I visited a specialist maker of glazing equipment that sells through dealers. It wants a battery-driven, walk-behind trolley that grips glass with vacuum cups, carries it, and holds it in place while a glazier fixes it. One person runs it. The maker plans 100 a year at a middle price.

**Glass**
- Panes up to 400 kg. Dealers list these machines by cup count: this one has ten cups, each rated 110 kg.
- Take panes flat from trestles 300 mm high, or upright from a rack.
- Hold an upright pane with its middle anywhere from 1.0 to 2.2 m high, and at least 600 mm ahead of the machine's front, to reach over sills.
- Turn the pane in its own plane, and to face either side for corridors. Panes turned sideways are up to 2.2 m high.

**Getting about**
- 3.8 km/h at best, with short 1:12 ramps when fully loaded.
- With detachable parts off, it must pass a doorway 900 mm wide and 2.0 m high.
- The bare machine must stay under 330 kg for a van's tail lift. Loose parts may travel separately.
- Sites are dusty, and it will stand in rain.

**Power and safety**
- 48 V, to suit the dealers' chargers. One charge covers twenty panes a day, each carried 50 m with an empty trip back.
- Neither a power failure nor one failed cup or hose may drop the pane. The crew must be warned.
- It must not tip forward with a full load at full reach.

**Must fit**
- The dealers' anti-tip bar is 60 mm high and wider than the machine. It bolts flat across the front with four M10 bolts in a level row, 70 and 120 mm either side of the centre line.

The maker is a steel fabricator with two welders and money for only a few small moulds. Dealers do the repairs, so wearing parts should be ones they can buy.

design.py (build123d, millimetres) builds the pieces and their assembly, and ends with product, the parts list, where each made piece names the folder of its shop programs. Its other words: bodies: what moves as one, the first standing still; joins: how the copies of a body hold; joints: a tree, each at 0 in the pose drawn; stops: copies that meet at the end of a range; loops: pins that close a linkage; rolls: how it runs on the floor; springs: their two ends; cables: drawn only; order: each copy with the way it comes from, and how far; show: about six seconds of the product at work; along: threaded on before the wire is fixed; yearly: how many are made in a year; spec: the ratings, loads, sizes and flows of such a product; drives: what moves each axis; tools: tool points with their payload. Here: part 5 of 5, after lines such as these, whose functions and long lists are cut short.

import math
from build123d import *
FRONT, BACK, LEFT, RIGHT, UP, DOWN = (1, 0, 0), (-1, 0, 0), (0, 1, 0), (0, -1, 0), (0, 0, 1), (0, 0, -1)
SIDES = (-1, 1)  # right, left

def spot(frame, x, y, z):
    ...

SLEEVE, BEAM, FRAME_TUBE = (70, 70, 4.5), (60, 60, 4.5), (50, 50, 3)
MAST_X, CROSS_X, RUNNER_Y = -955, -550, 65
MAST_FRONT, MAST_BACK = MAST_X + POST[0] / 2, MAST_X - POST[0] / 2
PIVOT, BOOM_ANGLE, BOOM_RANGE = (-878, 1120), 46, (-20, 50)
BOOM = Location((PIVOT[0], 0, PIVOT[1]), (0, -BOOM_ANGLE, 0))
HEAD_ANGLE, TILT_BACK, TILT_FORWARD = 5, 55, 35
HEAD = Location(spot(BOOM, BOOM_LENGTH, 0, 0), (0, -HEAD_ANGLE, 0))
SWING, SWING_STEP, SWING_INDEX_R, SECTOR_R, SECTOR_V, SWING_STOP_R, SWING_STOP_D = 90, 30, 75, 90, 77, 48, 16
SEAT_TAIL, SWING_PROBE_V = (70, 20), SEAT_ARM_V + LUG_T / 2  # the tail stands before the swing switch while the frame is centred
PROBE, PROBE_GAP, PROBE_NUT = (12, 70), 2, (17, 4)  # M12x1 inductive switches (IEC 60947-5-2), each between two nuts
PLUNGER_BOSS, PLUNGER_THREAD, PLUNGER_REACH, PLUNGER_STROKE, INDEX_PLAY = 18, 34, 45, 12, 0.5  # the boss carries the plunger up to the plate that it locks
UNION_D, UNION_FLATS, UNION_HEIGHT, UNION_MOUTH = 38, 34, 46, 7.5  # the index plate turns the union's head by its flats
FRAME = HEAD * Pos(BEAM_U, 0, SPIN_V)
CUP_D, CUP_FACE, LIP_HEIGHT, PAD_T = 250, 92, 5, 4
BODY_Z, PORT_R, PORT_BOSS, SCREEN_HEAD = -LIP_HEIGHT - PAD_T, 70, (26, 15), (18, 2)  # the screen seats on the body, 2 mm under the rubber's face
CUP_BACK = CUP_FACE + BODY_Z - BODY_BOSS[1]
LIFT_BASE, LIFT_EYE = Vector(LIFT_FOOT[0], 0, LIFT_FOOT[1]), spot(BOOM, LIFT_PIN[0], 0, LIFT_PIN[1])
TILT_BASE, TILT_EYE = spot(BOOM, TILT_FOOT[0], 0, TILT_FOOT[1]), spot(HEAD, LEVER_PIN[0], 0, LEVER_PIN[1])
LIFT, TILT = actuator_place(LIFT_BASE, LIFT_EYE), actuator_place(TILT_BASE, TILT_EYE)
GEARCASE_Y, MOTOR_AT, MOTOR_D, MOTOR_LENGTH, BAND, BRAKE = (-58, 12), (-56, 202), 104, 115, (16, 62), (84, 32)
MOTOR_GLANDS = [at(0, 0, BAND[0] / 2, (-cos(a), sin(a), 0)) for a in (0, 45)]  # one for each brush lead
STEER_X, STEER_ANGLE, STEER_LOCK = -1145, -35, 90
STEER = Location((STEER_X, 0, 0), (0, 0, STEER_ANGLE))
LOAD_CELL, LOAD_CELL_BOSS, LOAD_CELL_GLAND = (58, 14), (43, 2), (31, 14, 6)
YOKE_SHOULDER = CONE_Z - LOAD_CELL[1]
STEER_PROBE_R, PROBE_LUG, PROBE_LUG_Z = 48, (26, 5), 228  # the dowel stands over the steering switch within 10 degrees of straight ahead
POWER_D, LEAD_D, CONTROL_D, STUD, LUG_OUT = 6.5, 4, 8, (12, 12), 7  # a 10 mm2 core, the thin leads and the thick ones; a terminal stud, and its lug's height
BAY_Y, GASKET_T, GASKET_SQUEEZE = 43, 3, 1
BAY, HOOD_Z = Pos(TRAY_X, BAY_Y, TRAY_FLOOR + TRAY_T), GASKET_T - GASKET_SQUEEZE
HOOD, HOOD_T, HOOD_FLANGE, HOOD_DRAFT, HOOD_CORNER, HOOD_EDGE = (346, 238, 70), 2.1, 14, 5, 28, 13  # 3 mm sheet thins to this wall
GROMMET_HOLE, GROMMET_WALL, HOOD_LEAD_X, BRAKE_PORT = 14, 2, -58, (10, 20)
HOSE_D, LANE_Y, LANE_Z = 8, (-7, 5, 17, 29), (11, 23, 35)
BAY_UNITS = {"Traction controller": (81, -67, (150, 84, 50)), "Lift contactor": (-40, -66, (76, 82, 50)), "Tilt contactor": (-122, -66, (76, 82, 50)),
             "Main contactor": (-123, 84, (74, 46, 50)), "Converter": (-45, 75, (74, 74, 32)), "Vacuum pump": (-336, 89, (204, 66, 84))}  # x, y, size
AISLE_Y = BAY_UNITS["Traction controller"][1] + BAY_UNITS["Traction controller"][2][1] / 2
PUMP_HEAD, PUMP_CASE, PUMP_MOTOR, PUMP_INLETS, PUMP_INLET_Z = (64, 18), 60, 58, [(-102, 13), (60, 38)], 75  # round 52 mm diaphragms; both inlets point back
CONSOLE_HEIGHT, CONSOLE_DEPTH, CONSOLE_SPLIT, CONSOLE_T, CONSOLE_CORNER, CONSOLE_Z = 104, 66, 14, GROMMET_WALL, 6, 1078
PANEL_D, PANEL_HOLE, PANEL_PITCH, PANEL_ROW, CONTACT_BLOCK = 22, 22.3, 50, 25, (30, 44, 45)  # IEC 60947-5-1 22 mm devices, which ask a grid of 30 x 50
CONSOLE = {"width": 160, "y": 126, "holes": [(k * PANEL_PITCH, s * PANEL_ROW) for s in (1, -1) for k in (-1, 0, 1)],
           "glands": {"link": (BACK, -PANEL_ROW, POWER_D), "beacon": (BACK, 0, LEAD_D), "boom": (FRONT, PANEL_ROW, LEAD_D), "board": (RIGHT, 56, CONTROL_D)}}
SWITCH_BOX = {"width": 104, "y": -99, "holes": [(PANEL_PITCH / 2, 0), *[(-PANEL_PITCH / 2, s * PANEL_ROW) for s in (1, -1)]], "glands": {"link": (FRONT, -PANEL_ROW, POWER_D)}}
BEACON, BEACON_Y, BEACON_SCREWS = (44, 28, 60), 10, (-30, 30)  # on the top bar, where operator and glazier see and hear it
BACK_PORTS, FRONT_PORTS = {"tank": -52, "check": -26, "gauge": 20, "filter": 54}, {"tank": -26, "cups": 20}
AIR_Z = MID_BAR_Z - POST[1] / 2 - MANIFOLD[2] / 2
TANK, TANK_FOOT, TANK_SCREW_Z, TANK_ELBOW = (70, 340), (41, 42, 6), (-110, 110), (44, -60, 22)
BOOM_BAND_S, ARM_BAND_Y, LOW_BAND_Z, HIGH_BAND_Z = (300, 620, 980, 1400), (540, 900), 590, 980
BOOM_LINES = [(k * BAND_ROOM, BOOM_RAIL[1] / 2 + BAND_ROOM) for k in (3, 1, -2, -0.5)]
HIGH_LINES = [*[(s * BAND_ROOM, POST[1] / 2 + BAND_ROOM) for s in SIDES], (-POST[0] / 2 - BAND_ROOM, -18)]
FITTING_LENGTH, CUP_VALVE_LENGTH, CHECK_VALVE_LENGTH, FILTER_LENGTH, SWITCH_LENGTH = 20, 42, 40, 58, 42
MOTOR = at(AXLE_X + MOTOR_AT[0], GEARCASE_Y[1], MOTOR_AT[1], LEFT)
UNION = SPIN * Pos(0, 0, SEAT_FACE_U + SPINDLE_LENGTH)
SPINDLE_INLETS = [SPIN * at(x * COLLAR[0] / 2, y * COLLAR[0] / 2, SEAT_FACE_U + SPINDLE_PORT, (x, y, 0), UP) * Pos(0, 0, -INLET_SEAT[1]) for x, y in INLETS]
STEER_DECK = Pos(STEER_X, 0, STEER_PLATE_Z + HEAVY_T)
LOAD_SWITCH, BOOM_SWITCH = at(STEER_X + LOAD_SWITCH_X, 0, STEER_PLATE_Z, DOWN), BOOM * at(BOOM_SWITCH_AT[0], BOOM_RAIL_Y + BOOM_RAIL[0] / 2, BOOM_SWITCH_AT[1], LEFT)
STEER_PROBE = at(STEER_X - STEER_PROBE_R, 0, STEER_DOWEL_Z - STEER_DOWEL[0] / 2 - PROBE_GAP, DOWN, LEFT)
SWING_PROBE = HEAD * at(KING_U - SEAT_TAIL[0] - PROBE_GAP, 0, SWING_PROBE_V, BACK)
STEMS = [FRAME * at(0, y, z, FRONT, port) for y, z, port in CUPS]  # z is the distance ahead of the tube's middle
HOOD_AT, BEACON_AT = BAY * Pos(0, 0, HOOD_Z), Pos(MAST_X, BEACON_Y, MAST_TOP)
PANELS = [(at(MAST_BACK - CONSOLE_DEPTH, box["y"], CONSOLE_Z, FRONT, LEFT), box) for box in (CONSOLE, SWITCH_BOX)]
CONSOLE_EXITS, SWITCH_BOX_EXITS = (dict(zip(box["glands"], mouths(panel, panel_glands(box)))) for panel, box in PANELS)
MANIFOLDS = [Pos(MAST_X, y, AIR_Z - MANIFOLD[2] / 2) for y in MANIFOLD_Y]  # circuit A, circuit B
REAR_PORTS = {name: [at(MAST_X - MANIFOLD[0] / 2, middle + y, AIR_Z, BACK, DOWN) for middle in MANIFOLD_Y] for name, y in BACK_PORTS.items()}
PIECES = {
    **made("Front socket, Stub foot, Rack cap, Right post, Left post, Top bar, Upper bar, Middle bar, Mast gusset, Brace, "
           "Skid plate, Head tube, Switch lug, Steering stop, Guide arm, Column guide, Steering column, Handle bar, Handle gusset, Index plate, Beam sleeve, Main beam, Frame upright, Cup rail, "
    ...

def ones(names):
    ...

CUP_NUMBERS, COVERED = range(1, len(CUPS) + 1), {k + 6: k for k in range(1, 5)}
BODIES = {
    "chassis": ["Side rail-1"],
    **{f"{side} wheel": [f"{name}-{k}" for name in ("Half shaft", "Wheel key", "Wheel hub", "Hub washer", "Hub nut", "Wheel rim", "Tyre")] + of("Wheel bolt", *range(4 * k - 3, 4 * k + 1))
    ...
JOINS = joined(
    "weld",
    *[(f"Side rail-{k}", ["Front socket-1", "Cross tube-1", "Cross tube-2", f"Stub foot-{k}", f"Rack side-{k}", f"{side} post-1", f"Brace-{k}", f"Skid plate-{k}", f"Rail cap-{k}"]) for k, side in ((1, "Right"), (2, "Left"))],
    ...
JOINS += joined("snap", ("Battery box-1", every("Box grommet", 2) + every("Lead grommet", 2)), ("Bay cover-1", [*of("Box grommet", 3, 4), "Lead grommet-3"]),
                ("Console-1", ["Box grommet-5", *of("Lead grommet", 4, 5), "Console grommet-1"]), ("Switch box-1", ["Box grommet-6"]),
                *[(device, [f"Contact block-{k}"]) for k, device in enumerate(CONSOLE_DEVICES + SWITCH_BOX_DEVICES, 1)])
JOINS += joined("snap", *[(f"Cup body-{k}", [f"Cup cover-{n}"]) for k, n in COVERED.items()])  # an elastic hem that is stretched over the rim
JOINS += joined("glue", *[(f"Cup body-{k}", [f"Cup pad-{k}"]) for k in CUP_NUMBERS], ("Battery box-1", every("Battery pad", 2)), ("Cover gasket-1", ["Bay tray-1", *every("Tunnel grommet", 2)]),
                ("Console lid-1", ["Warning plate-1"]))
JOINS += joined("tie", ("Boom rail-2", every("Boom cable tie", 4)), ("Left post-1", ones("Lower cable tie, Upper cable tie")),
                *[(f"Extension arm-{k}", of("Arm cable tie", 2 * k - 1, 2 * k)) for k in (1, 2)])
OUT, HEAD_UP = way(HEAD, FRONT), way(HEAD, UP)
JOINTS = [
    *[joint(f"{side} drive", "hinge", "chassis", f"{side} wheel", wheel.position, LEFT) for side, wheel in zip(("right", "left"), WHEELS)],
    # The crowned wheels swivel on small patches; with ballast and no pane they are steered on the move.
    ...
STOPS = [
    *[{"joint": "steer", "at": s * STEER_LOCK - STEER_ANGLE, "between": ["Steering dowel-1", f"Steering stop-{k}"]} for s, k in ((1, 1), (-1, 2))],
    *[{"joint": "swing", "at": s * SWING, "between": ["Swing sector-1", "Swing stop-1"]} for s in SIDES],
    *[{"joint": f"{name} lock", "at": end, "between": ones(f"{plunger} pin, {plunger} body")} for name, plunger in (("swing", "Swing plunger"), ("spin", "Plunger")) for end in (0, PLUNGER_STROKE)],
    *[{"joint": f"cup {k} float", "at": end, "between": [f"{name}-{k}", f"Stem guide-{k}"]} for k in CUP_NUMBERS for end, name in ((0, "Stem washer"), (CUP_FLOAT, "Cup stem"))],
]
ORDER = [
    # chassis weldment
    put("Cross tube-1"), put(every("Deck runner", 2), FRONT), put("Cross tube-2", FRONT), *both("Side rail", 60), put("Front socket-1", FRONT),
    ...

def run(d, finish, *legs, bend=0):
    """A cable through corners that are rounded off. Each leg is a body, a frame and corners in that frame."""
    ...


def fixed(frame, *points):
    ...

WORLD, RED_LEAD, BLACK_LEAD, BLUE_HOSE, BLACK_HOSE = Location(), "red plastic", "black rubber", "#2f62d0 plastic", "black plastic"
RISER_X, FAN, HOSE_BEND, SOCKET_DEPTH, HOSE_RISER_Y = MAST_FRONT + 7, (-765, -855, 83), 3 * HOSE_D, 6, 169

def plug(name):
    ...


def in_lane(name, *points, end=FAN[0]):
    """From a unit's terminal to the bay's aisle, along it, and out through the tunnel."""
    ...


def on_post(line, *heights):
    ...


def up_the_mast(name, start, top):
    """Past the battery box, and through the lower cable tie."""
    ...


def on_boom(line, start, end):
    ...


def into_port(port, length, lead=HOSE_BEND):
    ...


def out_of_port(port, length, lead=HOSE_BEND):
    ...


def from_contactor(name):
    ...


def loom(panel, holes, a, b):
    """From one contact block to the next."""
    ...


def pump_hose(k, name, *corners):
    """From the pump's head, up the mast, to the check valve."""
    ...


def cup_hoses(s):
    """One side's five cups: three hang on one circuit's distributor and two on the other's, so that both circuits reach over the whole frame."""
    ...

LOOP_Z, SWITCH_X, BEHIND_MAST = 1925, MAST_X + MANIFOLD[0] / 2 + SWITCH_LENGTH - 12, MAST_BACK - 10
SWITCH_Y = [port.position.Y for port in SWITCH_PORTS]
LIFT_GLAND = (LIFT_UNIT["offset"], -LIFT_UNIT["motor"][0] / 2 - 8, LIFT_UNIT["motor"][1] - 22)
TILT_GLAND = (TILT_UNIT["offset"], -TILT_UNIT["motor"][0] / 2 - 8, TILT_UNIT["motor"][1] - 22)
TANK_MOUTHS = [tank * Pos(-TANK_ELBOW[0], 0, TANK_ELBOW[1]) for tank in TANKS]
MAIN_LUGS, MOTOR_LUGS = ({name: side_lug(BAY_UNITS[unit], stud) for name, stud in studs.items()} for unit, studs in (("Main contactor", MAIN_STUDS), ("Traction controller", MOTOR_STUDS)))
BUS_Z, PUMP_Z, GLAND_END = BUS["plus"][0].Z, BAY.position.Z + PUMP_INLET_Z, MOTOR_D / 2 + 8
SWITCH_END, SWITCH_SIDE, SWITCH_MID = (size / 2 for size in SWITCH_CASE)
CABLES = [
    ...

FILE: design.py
    run(POWER_D, BLACK_LEAD, fixed(BAY, MOTOR_LUGS["black"], (HOOD[0] / 2 + 8, *tuple(MOTOR_LUGS["black"])[1:])), fixed(MOTOR * MOTOR_GLANDS[1], (0, 0, GLAND_END + 13), (0, 0, GLAND_END))),
    run(LEAD_D, BLACK_LEAD, fixed(BAY, (150, AISLE_Y, BRAKE_PORT[1]), (150, *BRAKE_PORT), (189, *BRAKE_PORT), (189, 100, BRAKE_PORT[1])),
        fixed(MOTOR, *[(-BRAKE[0] / 2 - out, 0, MOTOR_LENGTH + BRAKE[1] / 2) for out in (24, 8)])),
    # steering: board to load switch; the load cell's lead takes one loose turn round the head tube; steering switch
    run(LEAD_D, BLACK_LEAD, in_lane("steering", plug("steering")), fixed(WORLD, (-975, 0, 150)), fixed(LOAD_SWITCH, (SWITCH_END + 18, 0, SWITCH_MID), (SWITCH_END, 0, SWITCH_MID))),
    run(LEAD_D, BLACK_LEAD, ("steering", STEER * Pos(0, 0, YOKE_SHOULDER), *[(LOAD_CELL_GLAND[0], y, LOAD_CELL_GLAND[2]) for y in (LOAD_CELL_GLAND[1], 60)]),
        fixed(Pos(STEER_X, 0, 0), (25, 60, 142), (-55, 56, 148), (-55, -55, 156)), fixed(LOAD_SWITCH, (-13, 55, SWITCH_MID), (-13, SWITCH_SIDE, SWITCH_MID)), bend=45),
    run(LEAD_D, BLACK_LEAD, fixed(STEER_PROBE, (0, 0, PROBE[1])), fixed(STEER_DECK, (-STEER_PROBE_R, 0, 10), (-STEER_PROBE_R, 85, 10), (-STEER_PROBE_R, 85, -19)),
        fixed(LOAD_SWITCH, (10, -85, SWITCH_MID), (10, -SWITCH_SIDE, SWITCH_MID))),
    # the lamp's terminals to the beacon; console to boom switch, and on to the swing switch, with slack at both pivots
    run(LEAD_D, BLACK_LEAD, fixed(BEACON_AT, *[(-BEACON[0] / 2 - out, 0, 8) for out in (0, 13)], (-BEACON[0] / 2 - 22, 22, 8)), fixed(CONSOLE_EXITS["beacon"], (0, 0, 14)),
        fixed(PANELS[0][0], *[(*p, CONTACT_BLOCK[2] + LEAD_D / 2) for p in ((-PANEL_PITCH / 2, 0), (-4, 6 - PANEL_ROW))])),
    run(LEAD_D, BLACK_LEAD, fixed(CONSOLE_EXITS["boom"], (0, 0, -20), (0, 0, 32)), fixed(WORLD, (-1010, 238, 1190), (-935, 190, 1215)),
        ("boom", BOOM_SWITCH, (-SWITCH_END - 45, 0, SWITCH_MID + 6), (-SWITCH_END, 0, SWITCH_MID)), bend=HOSE_BEND),
    run(LEAD_D, BLACK_LEAD, ("boom", BOOM_SWITCH, *[(SWITCH_END + out, 0, SWITCH_MID) for out in (0, 15)]), ("boom", BOOM, (175, 124, 45)), on_boom(BOOM_LINES[3], 205, 1480), ("boom", BOOM, (1590, 90, 70)),
        ("tilt bracket", HEAD, (-175, 85, 150), (-118, 60, SWING_PROBE_V + 8)), ("tilt bracket", SWING_PROBE, (0, 0, PROBE[1] + 22), (0, 0, PROBE[1]))),
    # console and switch box, and the looms inside them
    run(CONTROL_D, BLACK_LEAD, *up_the_mast("console", plug("console"), 625), fixed(WORLD, (MAST_BACK - 4, 158, 665), *[(MAST_BACK - 4, 173, z) for z in (720, 850)]), on_post(HIGH_LINES[2], 920, HIGH_BAND_Z + 10),
        fixed(CONSOLE_EXITS["board"], (0, 0, 10), (0, 0, -CONSOLE_HEIGHT / 2 + PANEL_ROW + 4)), bend=HOSE_BEND),
    run(POWER_D, BLACK_LEAD, fixed(CONSOLE_EXITS["link"], (0, 0, -20)), fixed(SWITCH_BOX_EXITS["link"], (0, 0, -72))),
    *[loom(PANELS[0][0], CONSOLE["holes"], a, b) for a, b in ((5, 2), (2, 1), (1, 0), (0, 3), (3, 4))], *[loom(PANELS[1][0], SWITCH_BOX["holes"], a, b) for a, b in ((2, 1), (1, 0))],
    # vacuum switches, and the coils of the release valves
    run(6, BLACK_LEAD, *up_the_mast("manifold", plug("manifold"), 685), fixed(WORLD, (SWITCH_X, 162, 700), (SWITCH_X, 162, AIR_Z), (SWITCH_X, SWITCH_Y[-1] + 6, AIR_Z))),
    *[run(4, BLACK_LEAD, fixed(WORLD, (SWITCH_X, a + 6, AIR_Z), (SWITCH_X, b - 6, AIR_Z))) for a, b in zip(SWITCH_Y, SWITCH_Y[1:])],
    *[run(4, BLACK_LEAD, fixed(manifold, (SWITCH_X - MAST_X, y, 0), (SWITCH_X - MAST_X, y, -14), (11, math.copysign(36, y), -14))) for manifold in MANIFOLDS for y in FRONT_PORTS.values()],
    # lift motor and tilt motor
    run(CONTROL_D, BLACK_LEAD, *up_the_mast("lift", from_contactor("lift"), 660), fixed(WORLD, (-800, 158, 625), (-722, 150, 480), (-700, 150, 375), (-775, 160, 305), (-765, 105, 320), (-680, 105, 425), (-712, 105, 540)),
        ("lift barrel", LIFT, (LIFT_GLAND[0], -100, 330), (LIFT_GLAND[0], -100, LIFT_GLAND[2]), LIFT_GLAND), bend=HOSE_BEND + 8),
    run(CONTROL_D, BLACK_LEAD, *up_the_mast("tilt", from_contactor("tilt"), 690), fixed(WORLD, (BEHIND_MAST, 37, 700), (BEHIND_MAST, 37, 810), (BEHIND_MAST, -45, 842), (-915, -82, 842), (-872, -60, 770), (-850, 5, 861)),
        ("boom", BOOM, (130, 126, -75), (245, 126, 45)), on_boom(BOOM_LINES[0], 280, 1000), ("boom", BOOM, (1200, 113, 120)),
        ("tilt barrel", TILT, (TILT_GLAND[0], -100, TILT_GLAND[2]), TILT_GLAND), bend=HOSE_BEND + 8),
    # vacuum, circuit A and circuit B: pump to check valve, manifold to tank, filter to spindle; then union to cups
    pump_hose(0, "hose A", (-815, BAY_Y + BAY_UNITS["Vacuum pump"][1] + PUMP_INLETS[0][1], PUMP_Z), (RISER_X + 24, HOSE_RISER_Y, 265)), pump_hose(1, "hose B", (RISER_X + 12, HOSE_RISER_Y, PUMP_Z)),
    *[run(HOSE_D, BLACK_HOSE, out_of_port(port, FITTING_LENGTH, lead), into_port(mouth, TANK_ELBOW[2], rise), bend=HOSE_BEND)
      for port, mouth, lead, rise in zip(REAR_PORTS["tank"], TANK_MOUTHS, (70, 95), (38, 70))],
    run(HOSE_D, BLACK_HOSE, out_of_port(REAR_PORTS["filter"][0], FILTER_LENGTH, 46), fixed(WORLD, (-1079, 50, 810), (-1079, 229, 810), (-1079, 229, 862), (-985, 229, 880)), on_post(HIGH_LINES[0], 925, 1005),
        fixed(WORLD, (-959, 243, 1089), (-904, 240, 1194)), on_boom(BOOM_LINES[2], 170, 1440), ("tilt bracket", HEAD, (-240, 150, 100), (-125, 150, 205)),
        ("swing seat", SPINDLE_INLETS[0], (0, 0, 90), (0, 0, FITTING_LENGTH - SOCKET_DEPTH)), bend=HOSE_BEND),
    run(HOSE_D, BLUE_HOSE, out_of_port(REAR_PORTS["filter"][1], FILTER_LENGTH, 34), fixed(WORLD, (-1067, 229, AIR_Z), (-1067, 229, 846), (-978, 229, 864)), on_post(HIGH_LINES[1], 912, 1005),
        fixed(WORLD, (-949, 243, 1085), (-897, 240, 1186)), on_boom(BOOM_LINES[1], 235, 1020),
        ("boom", WORLD, (-175, 134, LOOP_Z - 12), (-33, 134, LOOP_Z - 10), (-33, -131, LOOP_Z), (-165, -131, LOOP_Z), (-362, -28, LOOP_Z + 4), (-362, 28, LOOP_Z + 8), (-190, 104, LOOP_Z + 12)),
        on_boom(BOOM_LINES[1], 1100, 1475), ("tilt bracket", HEAD, (-215, 162, 85), (-115, 162, 150)),
        ("swing seat", SPINDLE_INLETS[1], (0, 0, 90), (0, 0, FITTING_LENGTH - SOCKET_DEPTH)), bend=HOSE_BEND),
    *cup_hoses(-1), *cup_hoses(1),
]

PAYLOAD, CUP_RATING = 400, 110  # kg on the boom; kg on one cup, which makes the 1,100 kg of the ten cups alone
# Load chart: kg of pane, and kg of ballast on the rack and on the deck, for a factor of at least 1.5 against tipping at full reach. The trolley is never driven with less than the first.
# The lighter the trolley, the harder its brake stops it: the first two rows have the ballast that keeps the steered wheels down in an emergency stop.
# The stack on the deck, 505 behind the origin, keeps the driven and braked wheels loaded when the pane is off, and the centre of mass in the wide part of the footprint.
# The stack on the rack is tied down by M16 rods through the slats; that on the deck stands on the rails, pegged to the cross tube and strapped.
# A pane is swung aside with the boom at 10 degrees at most; there one of 2.5 m height clears the tyres.
# Ballast is fitted on site: the trolley is drawn without it
BALLAST, RACK_RATING = {100: (160, 70), 200: (240, 130), 300: (320, 180), PAYLOAD: (420, 260)}, 500

product = {
    "name": "Vacuum glass lifting trolley",
    "yearly": 100,
    "pieces": PIECES,
    "bodies": BODIES,
    "joins": JOINS,
    "joints": JOINTS,
    "stops": STOPS,
    "loops": [{"between": ["lift rod", "boom"], "at": list(LIFT_EYE), "axis": RIGHT}, {"between": ["tilt rod", "tilt bracket"], "at": list(TILT_EYE), "axis": RIGHT}],
    "springs": [{"copy": f"Cup spring-{k}", "from": ["cup frame", list(spot(stem, 0, 0, FRAME_TUBE[0] / 2))], "to": [f"cup {k}", list(spot(stem, 0, 0, CUP_BACK))]} for k, stem in zip(CUP_NUMBERS, STEMS)],
    "rolls": {"along": FRONT, "wheels": [["right drive", "Tyre-1"], ["left drive", "Tyre-2"]]},
    "drives": [
        *[{"joint": f"{side} drive", "by": ["Axle housing-1", f"Half shaft-{k}"], "rated": 46, "peak": 120, "speed": 450, "brake": True} for k, side in ((1, "right"), (2, "left"))],
        {"joint": "lift", "by": ["Lift barrel-1", "Lift rod-1"], "rated": 12200, "peak": 14000, "speed": 2.2, "brake": True},
        # 8 MPa (relief at 9.3) on the piston's ring face, on the lever of 0.17 m; the lever falls to 0.13 m tilted right back
        {"joint": "tilt", "by": ["Tilt barrel-1", "Tilt rod-1"], "rated": 3100, "peak": 3600, "speed": 4.5, "brake": True},
    ],
    "tools": [{"on": "Main beam-1", "at": list(spot(FRAME, CUP_FACE, 0, 0)), "payload_kg": PAYLOAD}],
    "cables": CABLES,
    "order": ORDER,
    "show": [
        {"move": {"steer": -STEER_ANGLE, "lift": -BOOM_ANGLE, "tilt": BOOM_ANGLE - HEAD_ANGLE}, "seconds": 1.5},
        {"move": {"swing lock": PLUNGER_STROKE}, "seconds": 0.2},
        {"move": {"swing": SWING_STEP}, "seconds": 0.6},
        {"move": {"swing": 0}, "seconds": 0.6},
        {"move": {"swing lock": 0}, "seconds": 0.2},
        {"move": {"roll": 500, "right rear roll": 458, "left rear roll": 458}, "seconds": 0.9},
        {"move": {"lift": 0, "tilt": -HEAD_ANGLE, "spin lock": PLUNGER_STROKE}, "seconds": 1.4},
        {"move": {"spin": 90}, "seconds": 1.1},
        {"move": {"spin lock": 0}, "seconds": 0.2},
    ],

    "spec": {"grams": 290000, "volts": 48, "size": [2200, 2380, 2990], "watts": 2150,
             "loads": [{"on": "Main beam-1", "newtons": 9.81 * PAYLOAD, "way": DOWN, "at": list(spot(FRAME, CUP_FACE, 0, 0))},
                       {"on": "Cup body-2", "newtons": 9.81 * CUP_RATING, "way": DOWN}, {"on": "Cup body-5", "newtons": 9.81 * CUP_RATING, "way": list(OUT)},
                       *[{"on": bar, "newtons": 9.81 * RACK_RATING / 4, "way": DOWN} for bar in ones("Rack side, Rack slat")],
                       {"on": "Cross tube-2", "newtons": 9.81 * BALLAST[PAYLOAD][1], "way": DOWN}],
             # from a cup through its valve; and in each circuit through union and spindle, and through filter, release valve and check valve
             "flows": [{"of": "air", "bar": 0.8, "bore": 3.5, "in": list(start), "out": list(end)} for start, end in (
                 (spot(STEMS[0], PORT_R, 0, CUP_FACE + BODY_Z - 2), spot(STEMS[0], PORT_R, 0, CUP_FACE + BODY_Z - PORT_BOSS[1] - CUP_VALVE_LENGTH + 3)),
                 *[(spot(UNION, UNION_MOUTH, s * UNION_MOUTH, UNION_HEIGHT - 3), spot(inlet, 0, 0, FITTING_LENGTH - 3)) for s, inlet in zip(SIDES, SPINDLE_INLETS)],
                 *[(spot(inlet, 0, 0, FILTER_LENGTH - 3), spot(outlet, 0, 0, CHECK_VALVE_LENGTH - 3)) for inlet, outlet in zip(REAR_PORTS["filter"], REAR_PORTS["check"])])]},
}
